**Low-profile autonomous towing robot**

**Who needs it**
- Small factories and assembly shops that push loaded trolleys by hand all day.
- It drives under a trolley, couples to it, tows it and lets go by itself.

**Trolleys it must fit**
- Up to 250 kg in all, on their own castors.
- Frame underside 310 mm above the floor.
- Two round steel pins, 25 mm across and 655 mm apart across the trolley, hang down to 200 mm above the floor.
- The robot may stop 20 mm too early or too late and must still couple, within 10 seconds.
- The pins also carry current. Give powered trolleys 24 V at 15 A, and charge from a table with the same pins.

**Size and mass**
- At most 1,000 mm long and 560 mm wide when running alone.
- At most 100 kg.

**Duty**
- 1.5 m/s alone, with a braking distance of 0.5 m. Towing may be slower.
- Crosses 10 mm sills in both directions when alone.
- Ten hours on a charge with unpowered trolleys.
- 24 V system, 1,200 W for driving.
- Dry indoor floors, IP40.
- Somebody will sit on it: 700 N.

**Safety**
- Detects people all round, to ISO 3691-4.
- A stop button at each end.
- People on every side can see its state by its lights.
- If it stops under a trolley, one person can uncouple it and roll it out.

**Service**
- The battery comes out with hand tools.
- Owners have ordinary workshop tools and no specialist.

**Volume and cost**
- 40 a year, built to order.
- Middle-priced: cost matters, but safety and uptime come first.

# The design

**Grip comes first**

I budget 75 kg for the robot, so robot and full trolley make 325 kg. Rolling at 2 % takes 64 N and accelerating at 0.3 m/s² takes 98 N, about 160 N together. The trolley stands on its own castors and lends me no weight, so the pull must come from my own. With about seven tenths of it on the driven wheels and a friction of 0.6, I have 0.7 × 75 × 9.81 × 0.6 = 310 N. That is enough, and it tells me not to spend money on a light chassis.

The sill sets the wheel. A driven wheel climbs a 10 mm edge from standstill only if friction exceeds the slope at the contact. For a 125 mm wheel that is 0.65, too much. For 150 mm it is 0.58, just inside a friction that I assume and must still measure, so I take 150 mm with polyurethane tyres.

Each wheel needs 160 × 0.075 / 2 = 6 N·m to tow and about 10 N·m at the sill, and it slips near 12 N·m. A 1.25 N·m motor on a 20:1 planetary gearbox gives about 23 N·m continuously, so it runs at half load or less, which suits a body without a fan. At 1.5 m/s the wheel turns at 191 rpm and the motor at 3,820. Two servo drives of 25 A at 24 V make the 1,200 W. The wheel does not hang on the gearbox shaft. Its hub has two 6005 bearings, and the shaft only turns it through a key.

**Where the axle and the battery go**

Motor, gearbox, brake and encoder stand in line, and each drive reaches from the body's side to 17 mm from the middle. Two of them fill the width. An axle in the middle of the robot would split the battery and need castors at both ends. I put the axle 138 mm ahead of the middle, and the battery (268 × 304 × 177 mm) directly behind it.

Four wheels on a stiff frame would leave one hanging on a poor floor. Sprung drives would cure that, but they cost guides and moving motor leads. Instead the drives are bolted rigidly, and both 75 mm castors hang from one steel channel that rocks 2° each way about a lengthwise pin. That gives 155 × tan 2° = 5.4 mm at each castor. Two ball castors under the nose hang 16 mm off the floor and touch only if the robot pitches.

The battery holds 24 × 120 = 2,880 Wh, of which I keep back a tenth. Electronics and lights take about 110 W and driving about 45 W, so ten hours need 1,550 Wh. The remaining 1,040 Wh feed a powered trolley at 15 A for nearly three hours, and the 25 kg help the grip.

**Reaching the pins**

The pins hang 77 mm outside the body. Straight slides would need about 115 mm of stroke, and would take the pull as bending when fully extended. I prefer two flat L-shaped arms of 15 mm aluminium that swing out through slots in the sides. They lie between the battery's top at 206 mm and the lid at 274 mm. Each turns on a 16 mm steel pivot and ends in an acetal jaw with a 70° V. The mouth is 84 mm wide, so at 22° outward it accepts a pin at least 27 mm off either way.

Braking is the hard case. If the supply fails, the spring brakes can hold 2 × 1 × 20 / 0.075 = 533 N, and 250/325 of that, 410 N, comes through the jaws. I set 750 N as the coupling's proof load, 375 N a jaw. The V's front flank then stands 33° to the direction of travel and turns 375 N into 577 N inward. About the pivot that is 577 × 0.305 − 375 × 0.116 = 132 N·m. The actuator acts at 179 mm, so it must hold 740 N. A self-locking 1,000 N screw actuator does this without current. The arm uses 78 mm of its stroke, which takes 5 s at 15 mm/s.

In each jaw a sprung, silver-plated brass shaft touches the pin. A sensor behind it reports the pin home, and only then does a contactor make the jaws live.

**A slot for the scanners**

Two 275° scanners at opposite corners see all round, if nothing stands in their way. Outside the body they would add 80 mm a side and break the width limit. I give the body an open waist from 135 to 160 mm and put them inside. The deck above stands on four 25 mm aluminium posts behind a white wall. At proof load each post takes 188 N over 134 mm, or 12.6 N·m at its ends. That pulls about 1 kN on an M8 screw, which is well within its preload. The waist's lower edge is a 10 mm white acrylic plate, lit from within by LED strips.

The front scanner looks through the 10 mm between tyre and deck. The safety controller allows 1.5 m/s only while both arms are sensed as stowed, and 0.3 m/s otherwise. A limit for reversing isn't in the model yet. It ramps down at 2.5 m/s² alone (188 N) and at 0.6 m/s² coupled (195 N), both within the grip.

**Making forty a year**

Forty sets pay for no moulds. The chassis is 3 mm S235, laser-cut with tabs that locate it for welding, then painted. The rocker's cheeks are 6 mm, since a castor's knock bends them across their plane. Arms, cross bar and hinge blocks are milled from 6061. Wheel hubs and rotor shafts are turned from C45. Corners and motor caps are printed in PA12, which gives insert holes and hollow backs without tooling. The panels are laser-cut acrylic, with wide holes for its growth in warmth. The motors' stators and magnet rings, gearboxes, brakes, castors, actuators, scanners, battery and switchgear are bought.

**Leads, assembly and service**

Power runs mostly along the right of the deck and signals mostly along the left. The battery feeds an 80 A fuse, the isolator and two contactors through 16 mm² cable. Arm leads have slack loops at the pivots, and the motors' leads lie along their caps while a drive slides in.

The chassis is welded first, then come rocker, scanners, posts, light plate and deck. The drives slide in from the sides, the battery drops in, and the coupling is pinned on as one unit. To reach the battery, four screws free the lid. One plunger frees the cross bar, which swings up 100° with both arms and locks there. Two more screws free the strap, and then the two terminals and the data plug come off.

**Against the brief**

- Size: met, at 900 of 1,000 mm over the stop buttons, 504 of 560 mm over the screw heads and 280 mm high under a frame at 310 mm.
- Mass: met, but my 75 kg budget is not. The parts add up to about 86 kg of the 100 kg allowed.
- Towing 250 kg: met on level floor. The pull at the jaws shifts about 70 N from the drive wheels to the castors, which leaves some 265 N of grip against 160 N. It tows at only 0.3 m/s, the price of a trolley that adds no grip.
- Coupling: met by calculation, in 5 of the 10 s and up to 27 mm off, where 20 is asked.
- Trolley supply and table charging: the circuit is laid out for 20 A on a 25 A fuse. The contacts' heating at 15 A is to be tested.
- Speed: met by calculation, 1.5 m/s forward. Braking: met by calculation, 1.5² / (2 × 2.5) = 0.45 m from the moment the wheels slow. Each tenth of a second of reaction adds 0.15 m, so the whole stopping distance is longer than 0.5 m and is to be tested, and I set the scanners' fields to reach beyond the distance measured.
- Sills: to be tested both ways. In reverse I expect local yielding in the rocker above about 0.5 m/s, so the safety controller must hold reversing to 0.3 m/s; the brief sets no speed for it. Forward, the castors meet the same edge at up to 1.5 m/s, so I expect yielding there too. The rocker must be stiffened or the robot slowed at sills, and the test must then show what the rocker stands that way. Even from standstill the castors need 0.3 × 86 × 9.81 × 0.93 = 235 N at the edge, 0.93 being the slope there for a 75 mm wheel, and the grip is 310 N. A full trolley is another matter: on 100 mm castors it needs some 920 N at a 10 mm edge, which I don't have.
- Ten hours, 24 V and 1,200 W: met by calculation, with 1,550 of 2,590 Wh and 2 × 25 × 24 = 1,200 W into the servo drives.
- IP40: missed for the body. The arm slots and wheel wells are open, and bare studs lie inside. Electrical parts in there that aren't IP40 themselves must get closed covers. The covers' room among the leads and under the arms has to be worked out, and the parts' heat under them has to be tested.
- Sitting on it: to be tested. A keel under the lid lands on deck and coupling, and I estimate 7 mm of sag at 700 N.
- ISO 3691-4: to be assessed. The right tyre hides a wedge under 30 mm wide along the flank. To see over it, the rear scanner must go up from 148 to 155 mm, with a pocket in the deck like the front one's.
- Stop buttons and lights: met, with a button in each end panel and LED strips on all four sides.
- Freeing it: a handle declutches both arms without current, but the brakes open only with battery power. With a flat battery this is missed, and the trolley must be rolled away instead. The brakes must get a hand release, pulled by cable from a second sprung handle; its room in the motor caps, and the handle's beside the fuse block's leads, have to be worked out.
- Battery access: met, with hex keys and a spanner. Overhauling a drive also takes circlip pliers and a press. So I keep a complete spare drive in stock, and a worn one is exchanged whole, with hex keys.
- Cost: not costed; the parts must be priced before release.
- If the supply fails under tow, the nose may dip onto its balls. The lid's rear edge would then rise 16 × 563 / 240 = 38 mm, and the trolley leaves only 30. The balls must hang lower or the brakes grip less.

I haven't yet put the brakes' hand release, the covers and the other changes named above into the model that follows, and all hold up its release.

design.py (build123d, millimetres) builds the pieces and their assembly, and ends with product, the parts list, where each made piece names the folder of its shop programs. Its other words: bodies: what moves as one, the first standing still; joins: how the copies of a body hold; joints: a tree, each at 0 in the pose drawn; stops: copies that meet at the end of a range; loops: pins that close a linkage; couples: gears, screws, belts and cables; rolls: how it runs on the floor; springs: their two ends; cables: drawn only; order: each copy with the way it comes from, and how far; show: about six seconds of the product at work; along: threaded on before the wire is fixed; carries: the load of its use; yearly: how many are made in a year; spec: the ratings, loads, sizes and flows of such a product; drives: what moves each axis; tools: tool points with their payload; unit: two parts of one bought reducer or screw. Part 1 of 5:

FILE: design.py
"""Low-profile towing robot: two driven wheels, two castors on a rocker, two coupling arms on a tilting bar.

Forward is -x and left is -y. The arms are stowed.
"""

import functools
import math

from build123d import *


LEFT, RIGHT = -1, 1
SIDES = (LEFT, RIGHT)
UP = (Align.CENTER, Align.CENTER, Align.MIN)
DOWN = (Align.CENTER, Align.CENTER, Align.MAX)
PITCH = {3: 0.5, 4: 0.7, 5: 0.8, 6: 1.0, 8: 1.25, 10: 1.5, 12: 1.75}  # ISO metric coarse
CLEAR = {3: 3.4, 4: 4.5, 5: 5.5, 6: 6.6, 8: 9.0}  # clearance holes
SUNK = 2.25  # countersink diameter over screw diameter, for ISO 10642
LEAD_IN = 0.5

# ---- Body ----
LENGTH, WIDTH, HEIGHT, CORNER_R = 850, 500, 280, 25
PLATE_INSET = 1  # top plate, deck and light plate lie inside the panels
SEAM, SEAM_GAP = 32, 0.7  # where a corner piece ends
CORNER_SCREW, PANEL_SCREW = 23, 43  # from the body's corner
PEGS, PEG_D, PEG_HOLE = ((12, 28), (28, 12)), 4, 4.6
INSERT_D, INSERT_L = 5, 8
BUSH_D, BUSH_BORE, BUSH_SINK, BUSH_DROP = 6, 4.3, 5.6, 1.7  # a countersunk screw in acrylic is drawn down on a bush
ACRYLIC_HOLE, ACRYLIC_SINK, PANEL_HOLE = 6.5, 9.6, 5.5  # wide, for the acrylic to grow in warmth
SKIRT_Z, SKIRT_T, SKIRT_FLANGE, SKIRT_SCREW, SKIRT_HOLE = 21, 2, 22, 13, 4
LIGHT_Z, LIGHT_T = 125, 10
DECK_Z, DECK_T = 160, 10
TOP_T = 6
DECK_TOP, TOP_Z = DECK_Z + DECK_T, HEIGHT - TOP_T
PANEL_T, PANEL_H, PANEL_R, PANEL_SCREW_Z = 3, 102, 10, (184, 254)
SLOT_X, SLOT_Z, SLOT_R = (-138, 300), (222.5, 252), 10
STAY_X, STAY_Y, STAY_W, STAY_H, STAY_FOOT, STAY_SCREW = (30, 170), 45, 30, 40, 26, 15  # behind the side and rear panels
BATTEN_X, BATTEN_W = (10, 155), 20  # under the top plate
KEEL_X, KEEL_LEGS, KEEL_STEP, KEEL_DEEP, KEEL_PLAY = (-385, 365), ((-284, -266), (186, 204)), -44, 50, 0.5
WINDOW_W, WINDOW_H, CAMERA_Z = 93, 20, 254
STOP_HOLE, FRONT_STOP_Z, REAR_STOP_Z = 22.3, 185, 228
START_Y, BRAKE_BUTTON_Y, BUTTON_D = -60, 60, 19  # flush, in a row with the rear stop button
ISOLATOR_Y, HANDLE_Y, CUP_D, CUP_KEY, HANDLE_TRAVEL = -120, 120, 44, 3, 20  # sunk in cups, in the same row
SOCKET_Y, SOCKET_D, PANEL_PLAY = -175, 24, 0.3
SCANNER_AT, SCANNER_HOLE = (350, 191), 84  # front left and rear right
SCANNER_POCKET = (72, 7)  # in the deck, for the cap of the front scanner, which must see over the left tyre
HATCH_X, HATCH_Y, SHORT_HATCH = (202, 314), (192, 227), 96  # windows above the castors
BAND_L, BAND_W, BAND_R, BAND_T = 660, 372, 70, 3
GROOVE_INSET, GROOVE_W, GROOVE_DEEP, STRIP_W, STRIP_T = 9.5, 9, 3, 8, 2.5
SHORT_STRIP, LONG_STRIP, END_STRIP = (-376, -216), (-60, 376), (-200, 200)

# ---- Chassis ----
STEEL = 3
FLOOR_Z = SKIRT_Z + SKIRT_T
FLOOR_TOP, FLOOR_INSET = FLOOR_Z + STEEL, 4.5
WALL_Y, WALL_H = 200, LIGHT_Z - FLOOR_TOP
FRONT_WALL_X, BAY_WALL_X = (-290, -185), (-91, 187)
FRONT_WALL_TABS, BAY_WALL_TABS, BULKHEAD_TABS, WEB_TABS = (-240,), (-40, 130), (-110, 110), (240, 360)
TAB, TAB_PLAY = 30, 0.25
RIB_X, RIB_Y, RIB_FACE, RIB_BASE, RIB_TAB = (-222, -54, 170), 10, SKIRT_T + 0.3, 44, 25  # behind the skirts
CLINCH = {4: (5.4, 7.9, 2), 6: (8.7, 11, 4)}  # self-clinching nuts: hole, outside, height
BULKHEAD_X = (FRONT_WALL_X[1] - STEEL, BAY_WALL_X[0], BAY_WALL_X[1] - STEEL)  # front faces
NOTCH_Y, NOTCH_Z = 105, 58
WALL_WINDOWS, FRONT_WALL_WINDOW, BULKHEAD_WINDOW, WINDOW_Z = ((-5, 70), (90, 165)), (-272, -220), (128, 178), (22, 77)
WEB_WINDOW, WEB_WINDOW_Z = (224, 294), (16, 52)
CHEEK_T, CHEEK_WINDOW, CHEEK_WINDOW_Z = 6, (-55, 55), (12, 62)  # a cheek takes the castors' knock at a step across its plane
GROMMET_AT, GROMMET_HOLE = (-35, 108), 12
POSTS = [(x, side * y) for x, y in ((-285, 158), (165, 168)) for side in SIDES]
POST_D, POST_THREAD = 25, 20
SCAN_Z = (155, 148)  # the front plane lies midway between tyre and deck, the rear one in the middle of the waist
SCANNER_SCREWS, LEVEL_PCD, LEVEL_TURNS, LEVEL_L = ((-11, 0), (11, 0)), 98, (120, 200, 320), 70  # the bolts miss the plugs, the corner, the skirts and the castor
# The nose balls are sunk in the floor, 16 clear of the ground and 240 ahead of the axle: they pass a step of 10 and the foot of a ramp of 1 in 15,
# and touch just before the skirt would, if a trolley pushes the nose down
NOSE_BALLS = [(-378, side * 95) for side in SIDES]
BALL_D, BALL_OUT, BALL_CUP, BALL_FLANGE, BALL_PCD, BALL_SEAT_D = 22, 9.8, (36, 19.7), (62, 2.8), 50, 74

# ---- Castors and rocker ----
CASTOR_X, CASTOR_Y, CASTOR_H, CASTOR_D, CASTOR_TRAIL = 258, 155, 100, 75, 30
CASTOR_BOLTS, CASTOR_PLATE_T, CASTOR_HOLE = (51.5, 61.5), 2.5, 146
ROCKER_Z, ROCK = 126, 2
BEAM_W, BEAM_L, BEAM_FLANGE, BEAM_EAR, BEAM_TAPER = 98, 396, 17, 22, 110
SLEEVE_D, SLEEVE_L, ROCKER_PIN_D, ROCKER_PLAY = 24, 104, 16, 0.6
CHEEK_X = SLEEVE_L / 2 + 1 + ROCKER_PLAY  # inner faces, from the castors' axis
CHEEK_MIDDLES = [CASTOR_X + end * (CHEEK_X + CHEEK_T / 2) for end in SIDES]
WEB_Y, WEB_END = 74, 400
WEB_H = ROCKER_Z - (ROCKER_Z - CASTOR_H) / math.cos(math.radians(ROCK)) - (WEB_Y + STEEL) * math.tan(math.radians(ROCK)) - FLOOR_TOP  # the rocker's stop

# ---- Wheels ----
AXLE_X, WHEEL_D, DISC_D, DISC_T = -138, 150, 140, 4
AXLE_Z = WHEEL_D / 2
ARCH_R, ARCH_HALF, WELL_HALF, WELL_Y = 76, 64, 62, 210

# ---- Wheel drive: z runs outward along the axle from the gearbox's face, x forward ----
DRIVE_Y, RATIO = 180, 20
DRIVE_PLATE_T, DRIVE_PLATE_HALF, DRIVE_PLATE_SCREWS = 5, 76, (128, 72)
FLANGE_D, FLANGE_T, NOSE_D, NOSE_Z, DRIVE_PCD = 90, WALL_Y + STEEL - DRIVE_Y, 56, 51.5, 76
PILOT_D, PILOT_T, COUNTERBORE_D, COUNTERBORE_Z = 60, 3, 10, 17
WHEEL_BEARING = (25, 47, 12, 32)  # 6005: bore, outside, width, inner ring
INNER_BEARING_Z, OUTER_BEARING_Z, SEAL_Z = 7, 29, 44.5
HUB_Z, HUB_FLANGE_Z, HUB_PILOT_D, HUB_SEAL_D, WHEEL_PCD = (3.8, 63), (53, 59), 28, 30, 44
OUTPUT_D, OUTPUT_KEY, OUTPUT_KEY_Z, HUB_KEYWAY = 14, (5, 25), 19.5, 9.3
RIM_D, RIM_BORE, RIM_Z, RIM_WEB = 126, 116, (33, WIDTH / 2 - DRIVE_Y - DISC_T), 5
TYRE_Z, TYRE_BAND_T, TYRE_PRESS, SNAP_PCD, SNAP_HOLE = (34.5, 65.5), 2, 0.09, 84, 14
MOTOR_D, GEARBOX_L, MOTOR_L, SHIELD_T, TIE_PCD, SPIGOT_D, SPIGOT_T = 88, 56, 50, 10, 79, 50, 2.5
MOTOR_Z = -GEARBOX_L - MOTOR_L
SHIELD_Z = MOTOR_Z - SHIELD_T
MOTOR_BEARING = (12, 28, 8, 17.1)  # 6001
FRONT_BEARING_Z, REAR_BEARING_Z, END_FLOAT = -66, -112, 1
STATOR_D, STATOR_BORE, STACK, STATOR_Z, ROTOR_BORE = 70, 51, 18, -72.5, 40
LEAD_R, LEAD_PITCH, LEAD_SLOT, PHASE_D, HALL_D = 32, 4, (20, 8), 3.7, 3  # three cores of 4 mm2 and the Hall sensors' lead leave side by side, along the axle
INPUT_D, INPUT_KEY, INPUT_KEY_Z, TAIL_D, BRAKE_KEY, ROTOR_Z = 10, (3, 16), -44.5, 8, (2, 8), (-158, -35)
BRAKE_L, BRAKE_PCD = 29, 48
BRAKE_KEY_Z = SHIELD_Z - 5
ENCODER_Z, ENCODER_SCREWS = SHIELD_Z - BRAKE_L - STEEL, 38
CAP_D, CAP_L, CAP_WALL, CAP_SLOT, BRAKE_LEAD_Z, ENCODER_LEAD_Z = 68, 47, 2.5, (24, 42), -130.4, -153

# ---- Cross bar and its hinges ----
BAR_Z, BAR_T, TILT_X, TILT = 199, 25, -155, 100
BAR_TOP, TILT_Z = BAR_Z + BAR_T, BAR_Z + BAR_T / 2
BAR_X, BAR_HALF, TONGUE_X, TONGUE_HALF, WING_R = (-170, -95), 158.6, -190, 16, 29
BLOCK_Y, BLOCK_T, BLOCK_X, BLOCK_BOSS, BLOCK_HORN, BLOCK_SCREWS = 160, 18, (-36, 60), 15, 40, (-20, 42)
LATCH_FACE, LATCH_T, LATCH_W, LATCH_H, LATCH_SCREWS = -192.6, 26, 40, 56, 22
LATCH_M, LATCH_PIN, LATCH_TRAVEL, LATCH_PLAY = 16, 8, 8, 0.4
HINGE_D, HINGE_DEEP, HINGE_HEAD, HINGE_GROOVE, HINGE_SET = 12, 25, (16, 4), (10, 6), 13  # the set screws stand so far from the bar's ends
DOWEL_PRESS, DOWEL_SLIP = 5.98, 6.1
LOCK_X, LOCK_HALF, LOCK_RISE = -159, 12, 34  # the anchor's nose, whose top lies so far above the tilt axis
ANCHOR_X, ANCHOR_Y, ANCHOR_BACK, ANCHOR_T, EYE_R, FORK_DEEP = -60, 26, -125, 25, 11, 16
ANCHOR_SCREWS, ANCHOR_DOWELS, BAR_CLIPS = ((-110, -22), (-110, 22)), ((-117, 0), (-103, 0)), ((-125, -151), (-125, 151))

# ---- Arms: u runs back along the arm from its pivot, v inward ----
PIVOT_X, PIVOT_Y, ARM_Z, ARM_T = -108, 212, 230, 15
ARM_MID = ARM_Z + ARM_T / 2
HOME, SWING = 2, 25  # stowed, the arm points in by HOME
ARM_EDGE, ARM_END, LEG_V = -32, 386, 118
PIVOT_D, PIVOT_BUSH_D, PIVOT_SHANK, BASE_D, BASE_T, THRUST_D, THRUST_T = 16, 18, 12, 56, 5, 52, 1
ROD_PIN, FORK_SCREWS, FORK_T, PIN_HOLE = (255, 122), ((-11, -26), (11, -26)), 5, 8.2
JAW_U, V_APEX, V_ANGLE, JAW_X, JAW_BACK, LEDGE_T, JAW_PLAY = 326, 28, 70, (268, 382), 40, 7, 0.2
JAW_SCREWS = ((277, -12), (277, 28), (371, -12), (371, 28))
THROAT_HALF, THROAT_V, TAIL_HALF, TAIL_V, HORN_V = 9, 23, 13, 76, -22
SPRING_V, BAY_U, BAY_V = (36, 66), 296, 94
CONTACT_D, CONTACT_V, CONTACT_HEAD, CONTACT_TRAVEL, CONTACT_THREAD, CLIP_T = 8, (13, 80), 3, 7, 10, 0.7
SPRING_D, SPRING_WIRE, SPRING_COILS, SPRING_FREE = 11, 1.0, 7, 42
SPRING_FITTED = SPRING_V[1] - SPRING_V[0] - CLIP_T
COVER_W, COVER_V, COVER_T, COVER_SCREWS = 66, (36, 100), 2, ((-25, 58), (25, 58))
SENSOR_V, ARM_CLIPS, LEAD_LOOP = 91, ((110, 16), (218, 58)), (52, 112)
ACTUATOR_IN, ACTUATOR_END = 205, 88  # pin to pin when drawn in, and where the outer end switch is set
# A safety sensor looks up at the inner edge of each stowed arm's short leg. It is bare after 2 degrees of swing, and the jaw leaves the body after 2.9
STOWED_AT, STOWED_GAP, STOWED_D, STOWED_L, STOWED_NUT = [(240, side * 88) for side in SIDES], 2, 12, 45, (18, 6)
STOWED_Z = ARM_Z - STOWED_GAP - STOWED_L
STOWED_SEAT, STOWED_W, STOWED_REACH, STOWED_SCREWS = 35, 28, (-55, -35, 13), ((-48, -7), (-48, 7))  # its bracket: height, width, and toe, upright and tip from the sensor

# ---- Battery and electrics ----
BATTERY_X, BATTERY_W, BATTERY_TOP, BATTERY_PLAY, PAD_T = (-86, 182), 304, 206, 2, 3
BATTERY_Z, BATTERY_MID = FLOOR_TOP + PAD_T, sum(BATTERY_X) / 2
STRAP_W, STRAP_T, STRAP_HALF, STRAP_SCREW = 40, 2, 178, 167
FOAM_Y, FOAM_T, FOAM_SQUEEZE = 127, 5, 1.5
STRAP_Z = BATTERY_TOP + FOAM_T - FOAM_SQUEEZE
PLUS_Y, MINUS_Y, BATTERY_BUS_Y, BATTERY_LEAD_Z, TERMINAL_X, TERMINAL_TIP = -65, 120, 65, 182, 166, 180
SERVO_X, SERVO_Y, SERVO_SIZE, SERVO_SCREWS, FOOT_T, PLUG = -240, 85, (70, 90, 62), ((-20, 52), (-4, -52)), 5, 8
SERVO_PLUGS = {"plus": (-28, 0, 8, 34), "minus": (-19, 0, 8, 34), "logic": (0, -27, 14, 12), "bus": (0, -9, 14, 12), "stop": (0, 9, 14, 12), "feedback": (0, 27, 14, 12),
               "brake": (24, -28, 12, 14), "motor": (24, 0, 12, 24), "encoder": (24, 28, 12, 14)}  # middle and size, all on top
SERVO_HATCH, DRIVE_HATCH, ROCKER_HATCH, DUCT_AT, DUCT_D = ((-280, -195), (24, 146)), ((-177, -103), (18, 142)), ((206, 298), (-165, 165)), (-304, 68), 20
SWITCHGEAR_X, CONTACTOR_Y, PRECHARGE_Y, FOOT_SCREWS = 338, (25, 75, -25), -120, ((-28, 0), (28, 0))
CONTACTOR_D, CONTACTOR_H, MINUS_BLOCK_H, STUD_Y, STUD_R, STUD_L, COIL_H = 44, 56, 10, 11, 6, 16, 24
STUD_M, STUD_SEAT, LINK_W, LINK_T = 6, 3, 16, 3
LUG_REACH, LUG_W, LUG_T, LUG_TUBE, LUG_BORE, LUG_BARREL = 24, 12, 2, 7.5, 5.5, 11  # for 16 mm2 on M6
FUSE_AT, FUSE_SIZE, FUSE_SCREWS, FUSE_TAP = (306, PLUS_Y), (60, 22, 24), ((0, -17), (0, 17)), (15, 0)
DIODE_AT, POTTED_SIZE, POTTED_PLUGS = (SWITCHGEAR_X, SOCKET_Y), (44, 34, 20), {"in": (12, -8), "out": (12, 8), "coil": (-12, 0)}
FUSE_BLOCK_AT, FUSE_BLOCK_SIZE, FUSE_BLOCK_SCREWS = (349, 172), (70, 44, 28), ((-42, 0), (42, 0))
FUSE_BLOCK_PLUGS = {"line": (-24, -12), "switched": (-8, -12), "dock": (8, -12), "converter": (-24, 12), "board": (-8, 12), "minus": (8, 12), "bridges": (24, 12)}
CONVERTER_AT, CONVERTER_SIZE, CONVERTER_SCREWS = (-285, 210), (85, 61, 28), ((-49, 20), (49, 20))
CONVERTER_PLUGS = {"computer": (-33, -20), "safety": (-20, -20), "switch": (-7, -20), "servos": (33, -20), "in": (33, 6)}
RAIL_X, RAIL_Y, RAIL_SCREWS, END_CLAMP_Y, END_CLAMP_SIZE = -354.5, (-198, -63), (-148, -72), (-193, -160, -70), (45, 8, 28)
MODULES = {"switch": (-176.5, 25, 100), "relay": (-147, 18, 125), "safety": (-115, 46, 125), "speed": (-83, 18, 125)}  # middle, width, length across the rail
MODULE_H, PORT_PITCH, PORT_ROWS = 86, 11.5, (186, 200, 214, 228, 242, 256)
COMPUTER_AT, COMPUTER_SCREWS = (-372, 130), ((0, -66), (0, 66))
COMPUTER_SIZE, COMPUTER_PORTS, COMPUTER_PORT_Z = (84, 120, 48), {"board": -47, "servos": -33, "camera": -19, "network": 10, "supply": 28}, 196
CAMERA_T, CAMERA_SCREWS, CAMERA_BRACKET_W, CAMERA_FOOT_SCREWS = 17.5, 75, 124, ((-412, -54), (-412, 54))
CAMERA_BACK = -LENGTH / 2 + 2 * PANEL_T + CAMERA_T
BOARD_AT, BOARD_SIZE, BOARD_T, BOARD_CORNER, BOARD_SCREWS, BOARD_HOLE, STANDOFF = (-326, 0), (75, 110), 1.6, 3, (65, 100), 3.2, 8
BOARD_PLUGS = {"J1": (-30, -34), "J6": (-31, -17), "J7": (-31, 4), "J8": (-31, 24), "J10": (-30, 37), "J2": (30, -31), "J4": (31, -9), "J5": (31, 9), "J3": (30, 31)}
CLIP_REACH, CLIP_RISE, CLIP_LEGS = 13, 6.2, 2.6
LOOM_Y, LOOM_CLIP_X, LOOM_REACH, LOOM_RISE, LOOM_LEGS = 191, (-40, 100, 200), 19, 12.4, 3
SCANNER_D, SCANNER_H, SCANNER_RIM, SCANNER_PLANE, SCANNER_PLUG_Z, SCANNER_PLUGS = 80, 80, 49, 70, 15, {"network": -9, "safety": 9}  # heights above its foot
STOP_RISE, STOP_DEEP, STOP_TRAVEL, BUTTON_DEEP, SOCKET_DEEP, CUP_DEEP, CUP_BACK, ISOLATOR_STUDS, ISOLATOR_PLUG, HANDLE_CABLES = 25, 47, 4, 34, 40, 16, 48, 12.5, 13, 6


# ---- Sketches and tools that many pieces share ----
def outline(points):
    """A flat outline through corners (x, y) or (x, y, radius)."""
    turning = sum(a[0] * b[1] - b[0] * a[1] for a, b in zip(points, points[1:] + points[:1]))
    with BuildSketch() as flat:
        Polygon(*[p[:2] for p in (points if turning > 0 else points[::-1])], align=None)
        for x, y, *radius in points:
            if radius:
                fillet(flat.vertices().sort_by_distance((x, y, 0))[0], radius[0])
    return flat.sketch


def half_section(points):
    """A turned piece's half section through corners (r, z) or (r, z, chamfer)."""
    corners = []
    for before, here, after in zip(points[-1:] + points[:-1], points, points[1:] + points[:1]):
        spot = Vector(here[:2])
        corners += [spot + (Vector(p[:2]) - spot).normalized() * here[2] for p in (before, after)] if len(here) > 2 else [spot]
    return Plane.XZ * outline([(p.X, p.Y) for p in corners])


def across(middle, width):
    return middle - width / 2, middle + width / 2


def window(xs, ys, radius):
    return outline([(xs[0], ys[0], radius), (xs[1], ys[0], radius), (xs[1], ys[1], radius), (xs[0], ys[1], radius)])


def plan(inset):
    """The body's outline from above."""
    return window((inset - LENGTH / 2, LENGTH / 2 - inset), (inset - WIDTH / 2, WIDTH / 2 - inset), CORNER_R - inset)


def bent(path, thickness, radius):
    """The section of a sheet whose middle runs through path, with square bends of that inner radius."""
    spots = [Vector(p) for p in path]
    ways = [(b - a).normalized() for a, b in zip(spots, spots[1:])]
    flanks = []
    for hand in (1, -1):
        off = [Vector(-w.Y, w.X) * (hand * thickness / 2) for w in ways]
        flank = [tuple(spots[0] + off[0])[:2]]
        for k, spot in enumerate(spots[1:-1]):
            inside = ways[k].cross(ways[k + 1]).Z * hand > 0
            flank.append((*tuple(spot + off[k] + off[k + 1])[:2], radius if inside else radius + thickness))
        flanks.append(flank + [tuple(spots[-1] + off[-1])[:2]])
    return outline(flanks[0] + flanks[1][::-1])


def holes(points, d):
    """Round holes in the sketch that is being drawn."""
    with Locations(*points):
        Circle(d / 2, mode=Mode.SUBTRACT)


def facing(point, way, x=None):
    """A place whose z points that way."""
    return Plane(origin=point, x_dir=x, z_dir=way).location


def bore(places, d, depth):
    """Holes that run from each place down its z, in the piece that is being built."""
    with Locations(*places):
        Cylinder(d / 2, depth, align=DOWN, mode=Mode.SUBTRACT)


def tap(places, d, depth):
    """Blind tapped holes, drilled three pitches deeper than the thread."""
    bore(places, d, depth)
    bore(places, d - PITCH[d], depth + 3 * PITCH[d])


def sink(places, across):
    """90 degree countersinks and lead-ins."""
    with Locations(*places):
        Cone(0, across / 2, across / 2, align=DOWN, mode=Mode.SUBTRACT)


def hexagon(across, z, amount, mode=Mode.ADD):
    """A hexagon from z, in the piece that is being built."""
    with BuildSketch(Plane.XY.offset(z)) as flat:
        RegularPolygon(across / 2, 6, major_radius=False)
    extrude(flat.sketch, amount, mode=mode)


def circle_of(pcd, count, start=0):
    return [(pcd / 2 * math.cos(math.radians(start + k * 360 / count)), pcd / 2 * math.sin(math.radians(start + k * 360 / count))) for k in range(count)]


def grid(dx, dy):
    return [(a * dx / 2, b * dy / 2) for a in SIDES for b in SIDES]


def around(centres, offsets):
    return [(x + dx, y + dy) for x, y in centres for dx, dy in offsets]


def level(points, z):
    return [(x, y, z) for x, y in points]


def under(points, z):
    return [facing((x, y, z), (0, 0, -1)) for x, y in points]


def spots(frames, points):
    """Where points of each frame lie, seen from above."""
    return [tuple((frame * Pos(*p)).position)[:2] for frame in frames for p in points]


def on_side(x, side):
    """A place on the body's side, whose x points inward."""
    return Pos(x, side * WIDTH / 2) * Rot(0, 0, -side * 90)


def on_end(end, y):
    """The same on the front (-1) or the rear (1)."""
    return Pos(end * LENGTH / 2, y) * Rot(0, 0, 90 + end * 90)


CORNERS = [Pos(a * LENGTH / 2, b * WIDTH / 2) * Rot(0, 0, 90 * k) for k, (a, b) in enumerate(((-1, -1), (1, -1), (1, 1), (-1, 1)))]
CORNER_SCREWS, CORNER_PEGS = spots(CORNERS, [(CORNER_SCREW, CORNER_SCREW)]), spots(CORNERS, PEGS)
SCANNERS = [Pos(-SCANNER_AT[0], -SCANNER_AT[1]), Pos(*SCANNER_AT) * Rot(0, 0, 180)]
SCANNER_FEET = [frame * Pos(0, 0, z - SCANNER_PLANE) for frame, z in zip(SCANNERS, SCAN_Z)]
SIDE_HALF, END_HALF = LENGTH / 2 - SEAM - SEAM_GAP, WIDTH / 2 - SEAM - SEAM_GAP
SHORT_SKIRT_SCREWS, LONG_SKIRT_SCREWS, END_SKIRT_SCREWS = (-360, -230), (-45, 150, 360), (-170, 0, 170)
SKIRT_SCREWS = [(x, side * (WIDTH / 2 - SKIRT_SCREW)) for side in SIDES for x in SHORT_SKIRT_SCREWS + LONG_SKIRT_SCREWS] + [(end * (LENGTH / 2 - SKIRT_SCREW), y) for end in SIDES for y in END_SKIRT_SCREWS]
SERVO_FEET = around([(SERVO_X, side * SERVO_Y) for side in SIDES], SERVO_SCREWS)
SWITCHGEAR_FEET = around([(SWITCHGEAR_X, y) for y in (*CONTACTOR_Y, PRECHARGE_Y, MINUS_Y)] + [DIODE_AT], FOOT_SCREWS)
BLOCK_FEET = [(TILT_X + x, side * (BLOCK_Y + BLOCK_T / 2)) for side in SIDES for x in BLOCK_SCREWS] + [(LATCH_FACE - LATCH_T / 2, side * LATCH_SCREWS / 2) for side in SIDES]
BOARD_FEET = around([BOARD_AT], grid(*BOARD_SCREWS))
PAD_WINDOWS, PAD_WINDOW = grid(116, 134), (92, 110, 10)
STRAP_FEET = [(BATTERY_MID, side * STRAP_SCREW) for side in SIDES]
UNIT_FEET = SWITCHGEAR_FEET + around([FUSE_AT], FUSE_SCREWS) + around([FUSE_BLOCK_AT], FUSE_BLOCK_SCREWS) + around([CONVERTER_AT], CONVERTER_SCREWS) + around([COMPUTER_AT], COMPUTER_SCREWS)
RAIL_FEET, STOWED_FEET = [(RAIL_X, y) for y in RAIL_SCREWS], around(STOWED_AT, STOWED_SCREWS)
LOOM_FEET = [(x, side * (LOOM_Y + LOOM_REACH)) for side in SIDES for x in LOOM_CLIP_X]
LEVEL_BOLTS, BALL_SCREWS = [circle_of(LEVEL_PCD, 1, turn)[0] for turn in LEVEL_TURNS], circle_of(BALL_PCD, 3)
FLOOR_TAPS = {3: SKIRT_SCREWS, 6: spots(SCANNERS, LEVEL_BOLTS)}  # by thread
RIBS = [on_side(x, side) for side in SIDES for x in RIB_X] + [on_end(end, end * RIB_Y) for end in SIDES]
STAYS = [frame * Pos(2 * PANEL_T, 0) for frame in [on_side(x, side) for side in SIDES for x in STAY_X] + [on_end(1, side * STAY_Y) for side in SIDES]]
STAY_FEET = spots(STAYS, [(STAY_SCREW, 0)])
DECK_TAPS = {3: BOARD_FEET, 4: [*UNIT_FEET, *RAIL_FEET, *CAMERA_FOOT_SCREWS, *STOWED_FEET], 5: LOOM_FEET, 6: STRAP_FEET + STAY_FEET}
PIVOTS = [(PIVOT_X, side * PIVOT_Y) for side in SIDES]
FORK_HOLES, COVER_HOLES = around([ROD_PIN], FORK_SCREWS), around([(JAW_U, 0)], COVER_SCREWS)
ARM_TAPS = [*JAW_SCREWS, *COVER_HOLES]


# ---- Chassis: welded from laser-cut plates that tabs locate ----
def make_floor():
    middle = STEEL / 2
    with BuildPart() as floor:
        with BuildSketch():
            add(plan(FLOOR_INSET))
            with Locations(*[(AXLE_X, side * WIDTH / 2) for side in SIDES]):
                RectangleRounded(2 * ARCH_HALF, WIDTH - 2 * WELL_Y, 3, mode=Mode.SUBTRACT)
            holes([(CASTOR_X, side * CASTOR_Y) for side in SIDES], CASTOR_HOLE)
            with Locations(*[(x, side * (WALL_Y + middle)) for side in SIDES for x in FRONT_WALL_TABS + BAY_WALL_TABS], *[(x, side * (WEB_Y + middle)) for side in SIDES for x in WEB_TABS]):
                Rectangle(TAB + TAB_PLAY, STEEL + TAB_PLAY, mode=Mode.SUBTRACT)
            with Locations(*[(x + middle, y) for x in BULKHEAD_X for y in BULKHEAD_TABS]):
                Rectangle(STEEL + TAB_PLAY, TAB + TAB_PLAY, mode=Mode.SUBTRACT)
            with Locations(*[(x, 0) for x in CHEEK_MIDDLES]):
                Rectangle(CHEEK_T + TAB_PLAY, TAB + TAB_PLAY, mode=Mode.SUBTRACT)
            with Locations(*[rib * Pos(RIB_TAB, 0) for rib in RIBS]):
                Rectangle(TAB + TAB_PLAY, STEEL + TAB_PLAY, mode=Mode.SUBTRACT)
            with Locations(*around([(BATTERY_MID, 0)], PAD_WINDOWS)):  # the battery shuts them
                RectangleRounded(*PAD_WINDOW, mode=Mode.SUBTRACT)
            holes(POSTS, CLEAR[8])
            holes(CORNER_SCREWS, CLEAR[4])
            holes(CORNER_PEGS, PEG_HOLE)
            holes(SERVO_FEET, CLINCH[4][0])
            holes(NOSE_BALLS, BALL_FLANGE[0] + 1)
            for d, places in FLOOR_TAPS.items():
                holes(places, d)
        extrude(amount=STEEL)
    return floor.part


def tabs(places):
    with Locations(*[(x, 0) for x in places]):
        Rectangle(TAB, 2 * STEEL)


DRIVE_PLATE_HOLES = around([(AXLE_X, AXLE_Z - FLOOR_TOP)], grid(*DRIVE_PLATE_SCREWS))


def make_front_wall():
    with BuildPart() as wall:
        with BuildSketch():
            add(outline([(FRONT_WALL_X[0], 0), (FRONT_WALL_X[1], 0), (FRONT_WALL_X[1], WALL_H), (FRONT_WALL_X[0], WALL_H, 10)]))
            tabs(FRONT_WALL_TABS)
            holes(DRIVE_PLATE_HOLES[:2], CLINCH[6][0])
            add(window(FRONT_WALL_WINDOW, WINDOW_Z, 12), mode=Mode.SUBTRACT)
        extrude(amount=STEEL)
    return wall.part


def make_bay_wall():
    with BuildPart() as wall:
        with BuildSketch():
            add(outline([(BAY_WALL_X[0], 0), (BAY_WALL_X[1], 0), (BAY_WALL_X[1], WALL_H), (BAY_WALL_X[0], WALL_H)]))
            tabs(BAY_WALL_TABS)
            holes(DRIVE_PLATE_HOLES[2:], CLINCH[6][0])
            holes([(GROMMET_AT[0], GROMMET_AT[1] - FLOOR_TOP)], GROMMET_HOLE)
            for xs in WALL_WINDOWS:
                add(window(xs, WINDOW_Z, 12), mode=Mode.SUBTRACT)
        extrude(amount=STEEL)
    return wall.part


def make_bulkhead():
    half = [(WALL_Y, 0), (WALL_Y, WALL_H), (NOTCH_Y, WALL_H, 5), (NOTCH_Y, NOTCH_Z - FLOOR_TOP, 10)]  # the notch passes the drives' leads
    with BuildPart() as bulkhead:
        with BuildSketch():
            add(outline(half + [(-p[0], *p[1:]) for p in half[::-1]]))
            tabs(BULKHEAD_TABS)
            for side in SIDES:
                add(window([side * y for y in BULKHEAD_WINDOW], WINDOW_Z, 12), mode=Mode.SUBTRACT)
        extrude(amount=STEEL)
    return bulkhead.part


def make_rear_web():
    with BuildPart() as web:
        with BuildSketch():
            add(outline([(BAY_WALL_X[1], 0), (WEB_END, 0), (WEB_END, 15, 5), (CASTOR_X + CHEEK_X + 12, WEB_H, 10), (BAY_WALL_X[1], WEB_H)]))
            tabs(WEB_TABS)
            add(window(WEB_WINDOW, WEB_WINDOW_Z, 12), mode=Mode.SUBTRACT)
        extrude(amount=STEEL)
    return web.part


def make_rocker_cheek():
    eye = ROCKER_Z - FLOOR_TOP
    half = [(WEB_Y, 0), (WEB_Y, WEB_H - 4), (24, eye + 18, 20)]
    with BuildPart() as cheek:
        with BuildSketch():
            add(outline(half + [(-p[0], *p[1:]) for p in half[::-1]]))
            tabs([0])
            holes([(0, eye)], ROCKER_PIN_D)  # drilled in line after welding
            add(window(CHEEK_WINDOW, CHEEK_WINDOW_Z, 12), mode=Mode.SUBTRACT)
        extrude(amount=CHEEK_T)
    return cheek.part


def make_skirt_rib():
    """Takes a knock on the skirt. Its x runs inward from the body's face."""
    back, top = RIB_FACE + RIB_BASE, WALL_H - 0.5
    with BuildPart() as rib:
        with BuildSketch():
            add(outline([(RIB_FACE, 0, 2), (back, 0), (back, 6, 3), (RIB_FACE + 8, top, 2), (RIB_FACE, top, 2)]))
            tabs([RIB_TAB])
        extrude(amount=STEEL)
    return rib.part


def make_post():
    high = DECK_Z - FLOOR_TOP
    with BuildPart() as post:
        Cylinder(POST_D / 2, high, align=UP)
        chamfer(post.edges().filter_by(GeomType.CIRCLE), LEAD_IN)
        tap([Pos(0, 0, high), *under([(0, 0)], 0)], 8, POST_THREAD)
    return post.part


def make_deck():
    with BuildPart() as deck:
        with BuildSketch():
            add(plan(PLATE_INSET))
            add(window((BATTERY_X[0] - BATTERY_PLAY, BATTERY_X[1] + BATTERY_PLAY), across(0, BATTERY_W + 2 * BATTERY_PLAY), 6), mode=Mode.SUBTRACT)
            for xs, ys in (SERVO_HATCH, DRIVE_HATCH):  # a servo drive lifts out of the first, and its motor's leads are taken up through the second
                for side in SIDES:
                    add(window(xs, [side * y for y in ys], 10), mode=Mode.SUBTRACT)
            add(window(*ROCKER_HATCH, 10), mode=Mode.SUBTRACT)  # above the rocker and the castors' nuts
            holes([DUCT_AT], DUCT_D)  # for the LED strips' leads
            holes(POSTS + BLOCK_FEET, CLEAR[8])
            holes(CORNER_SCREWS, CLEAR[4])
            holes(CORNER_PEGS, PEG_HOLE)
            for d, places in DECK_TAPS.items():
                holes(places, d)
        extrude(amount=DECK_T)
        sink(under(BLOCK_FEET, 0), SUNK * 8)
        sink(under(CORNER_SCREWS, 0), SUNK * 4)
        bore(under(spots(SCANNERS[:1], [(0, 0)]), 0), *SCANNER_POCKET)
    return deck.part


def make_scanner_bracket():
    """Stands between nuts on three bolts, which set the scanner's height, pitch and roll.."""
    with BuildPart() as bracket:
        with BuildSketch():
            Circle(20)
            for bolt in LEVEL_BOLTS:
                SlotCenterPoint(Vector(bolt) / 2, bolt, 16)
            holes(LEVEL_BOLTS, CLEAR[6])
            holes(SCANNER_SCREWS, CLEAR[5])
        extrude(amount=STEEL)
    return bracket.part


def make_nose_spacer():
    """Welded on the floor, over the hole in which a nose ball's flange lies.."""
    with BuildPart() as spacer:
        with BuildSketch():
            Circle(BALL_SEAT_D / 2)
            holes([(0, 0)], BALL_CUP[0] + 1)
            holes(BALL_SCREWS, 4)  # tapped M4
        extrude(amount=STEEL)
    return spacer.part


def make_camera_bracket():
    """Its feet bear against the front panel on each side of the stop button."""
    t, top = STRAP_T, CAMERA_Z + 14 - DECK_TOP
    with BuildPart() as bracket:
        extrude(Plane.XZ * bent([(t / 2, top), (t / 2, t / 2), (-CAMERA_T, t / 2)], t, t), CAMERA_BRACKET_W / 2, both=True)
        extrude(Plane.YZ * window((-27, 27), (-10, 45), 6), 30, both=True, mode=Mode.SUBTRACT)  # straddles the stop button
        bore([facing((t, side * CAMERA_SCREWS / 2, CAMERA_Z - DECK_TOP), (1, 0, 0)) for side in SIDES], CLEAR[4], t)
        bore([facing((t, 0, CAMERA_Z - DECK_TOP), (1, 0, 0))], 16, t)
        bore([(x - CAMERA_BACK, y, t) for x, y in CAMERA_FOOT_SCREWS], CLEAR[4], t)
    return bracket.part


def make_panel_stay():
    """Takes a push on a panel. Its x runs inward from the liner."""
    t = STRAP_T
    with BuildPart() as stay:
        extrude(Plane.XZ * bent([(t / 2, STAY_H), (t / 2, t / 2), (STAY_FOOT, t / 2)], t, t), STAY_W / 2, both=True)
        bore([(STAY_SCREW, 0, t)], CLEAR[6], t)
    return stay.part


def make_sensor_bracket():
    """Stands behind the battery, and holds a stowed sensor over the rocker's hatch.."""
    t, (toe, upright, tip) = STRAP_T, STOWED_REACH
    with BuildPart() as bracket:
        extrude(Plane.XZ * bent([(toe, t / 2), (upright, t / 2), (upright, STOWED_SEAT - t / 2), (tip, STOWED_SEAT - t / 2)], t, t), STOWED_W / 2, both=True)
        bore([(0, 0, STOWED_SEAT)], STOWED_D + 0.4, t)
        bore(level(STOWED_SCREWS, t), CLEAR[4], t)
    return bracket.part


def make_contactor_link():
    """Carries 48 A from the first contactor to the second in 48 mm2 of copper.."""
    pitch = CONTACTOR_Y[1] - CONTACTOR_Y[0] - 2 * STUD_Y
    with BuildPart() as link:
        with BuildSketch():
            SlotCenterToCenter(pitch, LINK_W, rotation=90)
            holes([(0, end * pitch / 2) for end in SIDES], CLEAR[STUD_M])
        extrude(amount=LINK_T)
    return link.part


def make_battery_pad():
    with BuildPart() as pad:
        with BuildSketch():
            RectangleRounded(BATTERY_X[1] - BATTERY_X[0] - 14, BATTERY_W - 14, 10)
            with Locations(*PAD_WINDOWS):
                RectangleRounded(*PAD_WINDOW, mode=Mode.SUBTRACT)
        extrude(amount=PAD_T)
    return pad.part


def make_battery_strap():
    t = STRAP_T
    leg, top = BATTERY_W / 2 + BATTERY_PLAY + t / 2, STRAP_Z - DECK_TOP + t / 2
    half = [(STRAP_HALF, t / 2), (leg, t / 2), (leg, top)]
    with BuildPart() as strap:
        extrude(Plane.YZ * bent(half + [(-y, z) for y, z in half[::-1]], t, t), STRAP_W / 2, both=True)
        bore([(0, side * STRAP_SCREW, t) for side in SIDES], CLEAR[6], t)
    return strap.part


def make_strap_pad():
    with BuildPart() as pad:
        with BuildSketch():
            RectangleRounded(STRAP_W, STRAP_W, 3)
        extrude(amount=FOAM_T)
    return pad.part


# ---- Castor rocker ----
def make_rocker_beam():
    eye, leg = ROCKER_Z - CASTOR_H, (BEAM_W - STEEL) / 2
    half = [(BEAM_L / 2, 0), (BEAM_L / 2, BEAM_FLANGE, 3), (BEAM_TAPER, BEAM_FLANGE, 20), (25, eye + BEAM_EAR, 20)]
    with BuildPart() as beam:
        extrude(Plane.XZ * bent([(-leg, 60), (-leg, STEEL / 2), (leg, STEEL / 2), (leg, 60)], STEEL, STEEL), BEAM_L / 2, both=True)
        extrude(Plane.YZ * outline(half + [(-p[0], *p[1:]) for p in half[::-1]]), BEAM_W, both=True, mode=Mode.INTERSECT)
        bore([facing((BEAM_W / 2, 0, eye), (1, 0, 0))], SLEEVE_D + 0.4, BEAM_W)
        bore(level(around([(0, side * CASTOR_Y) for side in SIDES], grid(*CASTOR_BOLTS)), STEEL), CLEAR[8], STEEL)
    return beam.part


def make_rocker_sleeve():
    inner, outer, end = PIVOT_BUSH_D / 2, SLEEVE_D / 2, SLEEVE_L / 2
    with BuildPart() as sleeve:
        revolve(half_section([(inner, -end, LEAD_IN), (outer, -end, LEAD_IN), (outer, end, LEAD_IN), (inner, end, LEAD_IN)]), Axis.Z)
    return sleeve.part


ROCKER_CLIP_Z, ROCKER_GROOVE = CHEEK_X + CHEEK_T + ROCKER_PLAY, (15.2, 1.1)  # DIN 471 16 x 1


def make_rocker_pin():
    r, root, near, far, end = (ROCKER_PIN_D - 0.05) / 2, ROCKER_GROOVE[0] / 2, ROCKER_CLIP_Z, ROCKER_CLIP_Z + ROCKER_GROOVE[1], ROCKER_CLIP_Z + 4
    half = [(r, near), (root, near), (root, far), (r, far), (r, end, 1), (0, end)]
    with BuildPart() as pin:
        revolve(half_section([(p[0], -p[1], *p[2:]) for p in half[::-1]] + half), Axis.Z)
    return pin.part


# ---- Skin ----
def make_top_plate():
    with BuildPart() as top:
        with BuildSketch():
            add(plan(PLATE_INSET))
            holes(CORNER_SCREWS, ACRYLIC_HOLE)
        extrude(amount=TOP_T)
        sink(level(CORNER_SCREWS, TOP_T), ACRYLIC_SINK)
    return top.part


def make_batten():
    """Lies flat under the top plate, and backs the side panels above their slots.."""
    with BuildPart() as batten:
        with BuildSketch():
            RectangleRounded(BATTEN_W, WIDTH - 4 * PANEL_T - 1, 3)
        extrude(amount=TOP_T)
    return batten.part


def make_keel():
    """Stands on edge under the top plate's middle, and passes a person's weight to the deck and the actuators' anchor.."""
    toe, seat, belly, tip = DECK_TOP + KEEL_PLAY, BAR_TOP + ANCHOR_T + KEEL_PLAY, TOP_Z - KEEL_DEEP, TOP_Z - 5
    front, rear = ([(a, before, 6), (a, toe, 1), (b, toe, 1), (b, after, 6)] for (a, b), (before, after) in zip(KEEL_LEGS, ((seat, seat), (belly, belly))))
    with BuildPart() as keel:
        with BuildSketch():
            add(outline([(KEEL_X[0], TOP_Z), (KEEL_X[0], tip, 2), *front, (KEEL_STEP, seat, 4), (KEEL_STEP + seat - belly, belly, 10), *rear, (KEEL_X[1], tip, 2), (KEEL_X[1], TOP_Z)]))
            with Locations(*[(x, TOP_Z) for x in BATTEN_X]):
                Rectangle(BATTEN_W + TAB_PLAY, 2 * TOP_T, mode=Mode.SUBTRACT)
        extrude(amount=TOP_T)
    return keel.part

def screw_bush(plate):
    inner, outer, high, lead = BUSH_BORE / 2, BUSH_D / 2, plate - BUSH_DROP, (BUSH_SINK - BUSH_BORE) / 2
    with BuildPart() as bush:
        revolve(half_section([(inner, 0), (outer, 0), (outer, high), (inner, high, lead)]), Axis.Z)
    return bush.part


def make_top_bush():
    return screw_bush(TOP_T)


def make_light_plate_bush():
    return screw_bush(LIGHT_T)


STRIPS = {"short": [Pos(sum(SHORT_STRIP) / 2, side * (WIDTH / 2 - GROOVE_INSET)) for side in SIDES],
          "long": [Pos(sum(LONG_STRIP) / 2, side * (WIDTH / 2 - GROOVE_INSET)) for side in SIDES],
          "end": [Pos(end * (LENGTH / 2 - GROOVE_INSET), 0) * Rot(0, 0, 90) for end in SIDES]}
STRIP_L = {"short": SHORT_STRIP[1] - SHORT_STRIP[0], "long": LONG_STRIP[1] - LONG_STRIP[0], "end": END_STRIP[1] - END_STRIP[0]}


def make_light_plate():
    with BuildPart() as plate:
        with BuildSketch():
            add(plan(PLATE_INSET))
            RectangleRounded(BAND_L, BAND_W, BAND_R, mode=Mode.SUBTRACT)
            with Locations(*[(AXLE_X, side * WIDTH / 2) for side in SIDES]):
                RectangleRounded(2 * WELL_HALF, WIDTH - 2 * WELL_Y, 3.5, mode=Mode.SUBTRACT)
            holes(spots(SCANNERS, [(0, 0)]), SCANNER_HOLE)
            add(window(HATCH_X, (-HATCH_Y[1], -HATCH_Y[0]), 3.5), mode=Mode.SUBTRACT)
            add(window((HATCH_X[0], HATCH_X[0] + SHORT_HATCH), HATCH_Y, 3.5), mode=Mode.SUBTRACT)
            holes(CORNER_SCREWS, ACRYLIC_HOLE)
        extrude(amount=LIGHT_T)
        sink(level(CORNER_SCREWS, LIGHT_T), ACRYLIC_SINK)
        with BuildSketch():  # channels for the LED strips
            for kind, places in STRIPS.items():
                with Locations(*places):
                    SlotCenterToCenter(STRIP_L[kind], GROOVE_W)
        extrude(amount=GROOVE_DEEP, mode=Mode.SUBTRACT)
    return plate.part


def make_waist_band():
    """Half of the white wall that shuts the waist behind the scanners' fields."""
    x, y = (BAND_L - BAND_T) / 2 - 0.05, (BAND_W - BAND_T) / 2 - 0.05
    with BuildPart() as band:
        extrude(bent([(0.25, -y), (x, -y), (x, y), (0.25, y)], BAND_T, BAND_R - BAND_T), DECK_Z - LIGHT_Z - 0.5)
    return band.part


def corner_outline(rebate, wing, back):
    """A corner piece from above: its round face, then a wing behind the panel on each side."""
    half = [(SEAM, 0), (SEAM, rebate), (wing, rebate), (wing, back, 2), (SEAM, back + 2, 3)]
    return outline([(0, 0, CORNER_R)] + half + [(SEAM, SEAM, 8)] + [(p[1], p[0], *p[2:]) for p in half[::-1]])


def corner_fittings(high, shell, solid):
    """The hollow back, the pegs and the two upright insert holes of the corner piece that is being built."""
    extrude(Pos(0, 0, solid) * window((shell, 99), (shell, 99), CORNER_R - shell), high - 2 * solid, mode=Mode.SUBTRACT)
    with Locations(*PEGS):
        Cylinder(PEG_D / 2, 2.5, align=DOWN)
    bore(inserts_of(high), INSERT_D, INSERT_L + 4)


def inserts_of(high):
    return [Pos(CORNER_SCREW, CORNER_SCREW, high), *under([(CORNER_SCREW, CORNER_SCREW)], 0)]


def corner_inserts(depth):
    """Where the panels' screws enter an upper corner."""
    return [facing(at, way) for z in PANEL_SCREW_Z for at, way in (((PANEL_SCREW, depth, z - DECK_TOP), (0, -1, 0)), ((depth, PANEL_SCREW, z - DECK_TOP), (-1, 0, 0)))]


def make_upper_corner():
    with BuildPart() as corner:
        extrude(corner_outline(2 * PANEL_T, 52, 19), TOP_Z - DECK_TOP)
        corner_fittings(TOP_Z - DECK_TOP, 10, 26)
        bore(corner_inserts(2 * PANEL_T), INSERT_D, INSERT_L + 2)
    return corner.part


def make_lower_corner():
    with BuildPart() as corner:
        extrude(corner_outline(SKIRT_T + 0.2, 44, 9), WALL_H)
        with BuildSketch():  # the lip that hides the floor's edge
            add(outline([(0, 0, CORNER_R), (SEAM, 0), (SEAM, SEAM), (0, SEAM)]))
            add(window((FLOOR_INSET - 0.4, 99), (FLOOR_INSET - 0.4, 99), CORNER_R - FLOOR_INSET + 0.4), mode=Mode.SUBTRACT)
        extrude(amount=-STEEL)
        corner_fittings(WALL_H, 5, 16)
    return corner.part


def skirt(xs, screws, arch):
    """A left skirt along x, its face on y = 0, with a flange that is screwed up against the floor."""
    t = SKIRT_T
    with BuildPart() as panel:
        extrude(Plane.YZ.offset(xs[0]) * bent([(t / 2, LIGHT_Z - SKIRT_Z), (t / 2, t / 2), (SKIRT_FLANGE, t / 2)], t, t), xs[1] - xs[0])
        if arch:
            bore([facing((AXLE_X, 0, AXLE_Z - SKIRT_Z), (0, -1, 0))], 2 * ARCH_R, t)
        bore([(x, SKIRT_SCREW, t) for x in screws], SKIRT_HOLE, t)  # wide, to line the skirt up
    return panel.part


def mirrored(piece):
    with BuildPart() as other:
        add(piece)
        mirror(about=Plane.XZ, mode=Mode.REPLACE)
    return other.part


def make_left_front_skirt():
    return skirt((-SIDE_HALF, AXLE_X - ARCH_HALF), SHORT_SKIRT_SCREWS, True)


def make_left_rear_skirt():
    return skirt((AXLE_X + ARCH_HALF, SIDE_HALF), LONG_SKIRT_SCREWS, True)


def make_right_front_skirt():
    return mirrored(make_left_front_skirt())


def make_right_rear_skirt():
    return mirrored(make_left_rear_skirt())


def make_end_skirt():
    return skirt((-END_HALF, END_HALF), END_SKIRT_SCREWS, False)


def panel(face, high, radius):
    """A red panel or the white liner that is cemented behind it, lying flat: y is the height above the floor."""
    half, screw = (SIDE_HALF, LENGTH / 2 - PANEL_SCREW) if face == "side" else (END_HALF, WIDTH / 2 - PANEL_SCREW)
    with BuildPart() as sheet:
        with BuildSketch():
            add(window((-half, half), (DECK_TOP, DECK_TOP + high), radius))
            holes([(end * screw, z) for end in SIDES for z in PANEL_SCREW_Z], PANEL_HOLE)
            if face == "side":
                add(window(SLOT_X, SLOT_Z, SLOT_R), mode=Mode.SUBTRACT)
            if face == "front":
                with Locations((0, CAMERA_Z)):
                    SlotOverall(WINDOW_W, WINDOW_H, mode=Mode.SUBTRACT)
                holes([(0, FRONT_STOP_Z)], STOP_HOLE)
            if face == "rear":
                holes([(0, REAR_STOP_Z)], STOP_HOLE)
                for ys, d in (((START_Y, BRAKE_BUTTON_Y), BUTTON_D), ((ISOLATOR_Y, HANDLE_Y), CUP_D), ((SOCKET_Y,), SOCKET_D)):
                    holes([(y, REAR_STOP_Z) for y in ys], d + PANEL_PLAY)
                with Locations(*[(y, REAR_STOP_Z + CUP_D / 2) for y in (ISOLATOR_Y, HANDLE_Y)]):
                    RectangleRounded(CUP_KEY + PANEL_PLAY, 2 * CUP_KEY, 1, mode=Mode.SUBTRACT)
        extrude(amount=PANEL_T)
    return sheet.part


def make_side_panel():
    return panel("side", PANEL_H, PANEL_R)


def make_front_panel():
    return panel("front", PANEL_H, PANEL_R)


def make_rear_panel():
    return panel("rear", PANEL_H, PANEL_R)


def make_side_liner():
    return panel("side", TOP_Z - DECK_TOP, 2)


def make_front_liner():
    return panel("front", TOP_Z - DECK_TOP, 2)


def make_rear_liner():
    return panel("rear", TOP_Z - DECK_TOP, 2)


def make_wheel_disc():
    r, pilot, catch = SNAP_HOLE / 2 - 0.2, RIM_BORE / 2 - 0.2, HUB_FLANGE_Z[1] - RIM_Z[1] + 0.1
    with BuildPart() as disc:
        Cylinder(DISC_D / 2, DISC_T, align=UP)
        fillet(disc.edges().group_by(Axis.Z)[-1], 1.5)
        with Locations((0, 0, DISC_T)):
            Box(DISC_D - 10, 1, 1, mode=Mode.SUBTRACT)  # the fine line across it
        revolve(half_section([(pilot - 2, 0), (pilot, 0), (pilot, -1.8, LEAD_IN), (pilot - 2, -1.8)]), Axis.Z)  # centres it in the rim, and takes knocks off the pegs
        with BuildPart(mode=Mode.PRIVATE) as peg:  # a split peg that snaps into the rim and lets go at 45 degrees
            revolve(half_section([(r - 1.1, 0), (r, 0), (r, catch), (r + 0.6, catch - 0.6), (r + 0.6, catch - 1.2), (r - 0.4, catch - 4), (r - 1.1, catch - 4)]), Axis.Z)
            with PolarLocations(0, 3):
                Box(2 * SNAP_HOLE, 2, 4 - catch, align=DOWN, mode=Mode.SUBTRACT)
        with Locations(*circle_of(SNAP_PCD, 3, 90)):
            add(peg.part)
    return disc.part


# ---- Wheel drive ----
WHEEL_SCREWS, TIE_SCREWS, BRAKE_SCREWS = circle_of(WHEEL_PCD, 6), circle_of(TIE_PCD, 4, 45), circle_of(BRAKE_PCD, 3, 60)
HOUSING_SCREWS, GEARBOX_SCREWS, CAP_SCREWS = circle_of(DRIVE_PCD, 4, 45), circle_of(DRIVE_PCD, 4), circle_of(TIE_PCD, 2, 90)
ENCODER_FEET, SNAP_HOLES = circle_of(ENCODER_SCREWS, 2, 90), circle_of(SNAP_PCD, 6, 90)
SEAT_TOP, HUB_JOURNAL_D, HUB_SPIGOT_D = OUTER_BEARING_Z + WHEEL_BEARING[2], WHEEL_BEARING[0] + 0.01, HUB_PILOT_D - 0.05  # k5 and e6
BORE_GROOVE, HUB_GROOVE = (49.5, 1.85), (23.9, 1.3)  # DIN 472 47 x 1.75 and DIN 471 25 x 1.2


def make_drive_plate():
    with BuildPart() as plate:
        with BuildSketch():
            RectangleRounded(2 * DRIVE_PLATE_HALF, 2 * (AXLE_Z - FLOOR_TOP) - 1, 6)
            holes([(0, 0)], NOSE_D + 0.6)
            holes(HOUSING_SCREWS, CLEAR[8])
            holes(grid(*DRIVE_PLATE_SCREWS), CLEAR[6])
        extrude(amount=DRIVE_PLATE_T)
    return plate.part


def make_bearing_housing():
    seat, groove = WHEEL_BEARING[1] / 2, BORE_GROOVE[0] / 2  # 6005 in H7
    with BuildPart() as housing:
        revolve(half_section([(PILOT_D / 2, 0, LEAD_IN), (FLANGE_D / 2, 0, LEAD_IN), (FLANGE_D / 2, FLANGE_T, LEAD_IN), (NOSE_D / 2, FLANGE_T), (NOSE_D / 2, NOSE_Z, 1), (seat, NOSE_Z, 1),
                              (seat, SEAT_TOP + BORE_GROOVE[1]), (groove, SEAT_TOP + BORE_GROOVE[1]), (groove, SEAT_TOP), (seat, SEAT_TOP), (seat, INNER_BEARING_Z), (21, INNER_BEARING_Z), (21, PILOT_T + 0.3), (PILOT_D / 2, PILOT_T + 0.3)]), Axis.Z)
        bore(level(HOUSING_SCREWS, FLANGE_T), 8, FLANGE_T)  # tapped M8
        bore(level(GEARBOX_SCREWS, FLANGE_T), CLEAR[5], FLANGE_T)
        bore(level(GEARBOX_SCREWS, FLANGE_T), COUNTERBORE_D, FLANGE_T - COUNTERBORE_Z)
    return housing.part


def make_wheel_hub():
    journal, groove, pilot = HUB_JOURNAL_D / 2, HUB_GROOVE[0] / 2, HUB_SPIGOT_D / 2
    (foot, tip), (back, face) = HUB_Z, HUB_FLANGE_Z
    with BuildPart() as hub:
        revolve(half_section([(OUTPUT_D / 2, foot, LEAD_IN), (journal, foot, LEAD_IN), (journal, INNER_BEARING_Z - HUB_GROOVE[1]), (groove, INNER_BEARING_Z - HUB_GROOVE[1]), (groove, INNER_BEARING_Z), (journal, INNER_BEARING_Z),
                              (journal, SEAT_TOP), (HUB_SEAL_D / 2, SEAT_TOP, 1), (HUB_SEAL_D / 2, back), (NOSE_D / 2, back, LEAD_IN), (NOSE_D / 2, face, LEAD_IN), (pilot, face), (pilot, tip, LEAD_IN),
                              (10, tip, LEAD_IN), (10, SEAT_TOP), (OUTPUT_D / 2, SEAT_TOP)]), Axis.Z)
        Box(HUB_KEYWAY, OUTPUT_KEY[0], SEAT_TOP, align=(Align.MIN, Align.CENTER, Align.MIN), mode=Mode.SUBTRACT)  # keyway DIN 6885
        bore(level(WHEEL_SCREWS, face), 5, face - back)  # tapped M5
    return hub.part


def make_bearing_spacer():
    inner, outer, long = WHEEL_BEARING[0] / 2 + 0.1, HUB_SEAL_D / 2, OUTER_BEARING_Z - INNER_BEARING_Z - WHEEL_BEARING[2]
    with BuildPart() as spacer:
        revolve(half_section([(inner, 0, 0.3), (outer, 0, 0.3), (outer, long, 0.3), (inner, long, 0.3)]), Axis.Z)
    return spacer.part


def make_wheel_rim():
    seat, web, face = RIM_D / 2, HUB_FLANGE_Z[1], HUB_FLANGE_Z[1] + RIM_WEB  # the tyre's steel band is pressed on up to the lip
    with BuildPart() as rim:
        revolve(half_section([(RIM_BORE / 2, RIM_Z[0], 1), (seat + TYRE_BAND_T, RIM_Z[0], 0.3), (seat + TYRE_BAND_T, TYRE_Z[0]), (seat, TYRE_Z[0]), (seat, RIM_Z[1], 1), (RIM_BORE / 2, RIM_Z[1], LEAD_IN), (RIM_BORE / 2, face),
                              (HUB_PILOT_D / 2, face), (HUB_PILOT_D / 2, web, LEAD_IN), (RIM_BORE / 2, web)]), Axis.Z)
        bore(level(WHEEL_SCREWS, face), CLEAR[5], RIM_WEB)
        sink(level(WHEEL_SCREWS, face), SUNK * 5)
        bore(level(SNAP_HOLES, face), SNAP_HOLE, RIM_WEB)
    return rim.part


def make_motor_housing():
    seat, stator, spigot, face = MOTOR_BEARING[1] / 2, STATOR_D / 2 + 0.025, SPIGOT_D / 2 - 0.02, -GEARBOX_L
    shoulder = FRONT_BEARING_Z + MOTOR_BEARING[2]
    with BuildPart() as housing:
        revolve(half_section([(stator, MOTOR_Z, LEAD_IN), (MOTOR_D / 2, MOTOR_Z, LEAD_IN), (MOTOR_D / 2, face, LEAD_IN), (spigot, face), (spigot, face + SPIGOT_T, LEAD_IN), (11, face + SPIGOT_T), (11, shoulder),
                              (seat, shoulder), (seat, FRONT_BEARING_Z, LEAD_IN), (STATOR_D / 2 - 1.2, FRONT_BEARING_Z), (STATOR_D / 2 - 1.2, STATOR_Z), (stator, STATOR_Z)]), Axis.Z)
        bore(level(TIE_SCREWS, face), CLEAR[5], MOTOR_L)
    return housing.part


def make_end_shield():
    seat, spigot, top, floor = MOTOR_BEARING[1] / 2, STATOR_D / 2, REAR_BEARING_Z + MOTOR_BEARING[2], REAR_BEARING_Z - END_FLOAT
    with BuildPart() as shield:  # steel: the brake's disc rubs on its back
        revolve(half_section([(10.5, SHIELD_Z), (MOTOR_D / 2, SHIELD_Z, LEAD_IN), (MOTOR_D / 2, MOTOR_Z, LEAD_IN), (spigot, MOTOR_Z), (spigot, top, LEAD_IN), (seat, top, LEAD_IN), (seat, floor), (10.5, floor)]), Axis.Z)
        bore(level(TIE_SCREWS, MOTOR_Z), CLEAR[5], SHIELD_T)
        bore(level(CAP_SCREWS, MOTOR_Z), 4, SHIELD_T)  # tapped M4
        bore(level(BRAKE_SCREWS, top), 3, top - SHIELD_Z)  # tapped M3
        with BuildSketch(Plane.XY.offset(SHIELD_Z)), Locations((LEAD_R, 0)):
            SlotOverall(*LEAD_SLOT, rotation=90)
        extrude(amount=top - SHIELD_Z, mode=Mode.SUBTRACT)
    return shield.part


def keyseat(shaft, key, z, way):
    """The place of a DIN 6885 key's underside in a shaft along z; it is sunk 0.6 of its height."""
    return facing((way * (shaft / 2 - 0.6 * key[0]), 0, z), (way, 0, 0), (0, 0, 1))
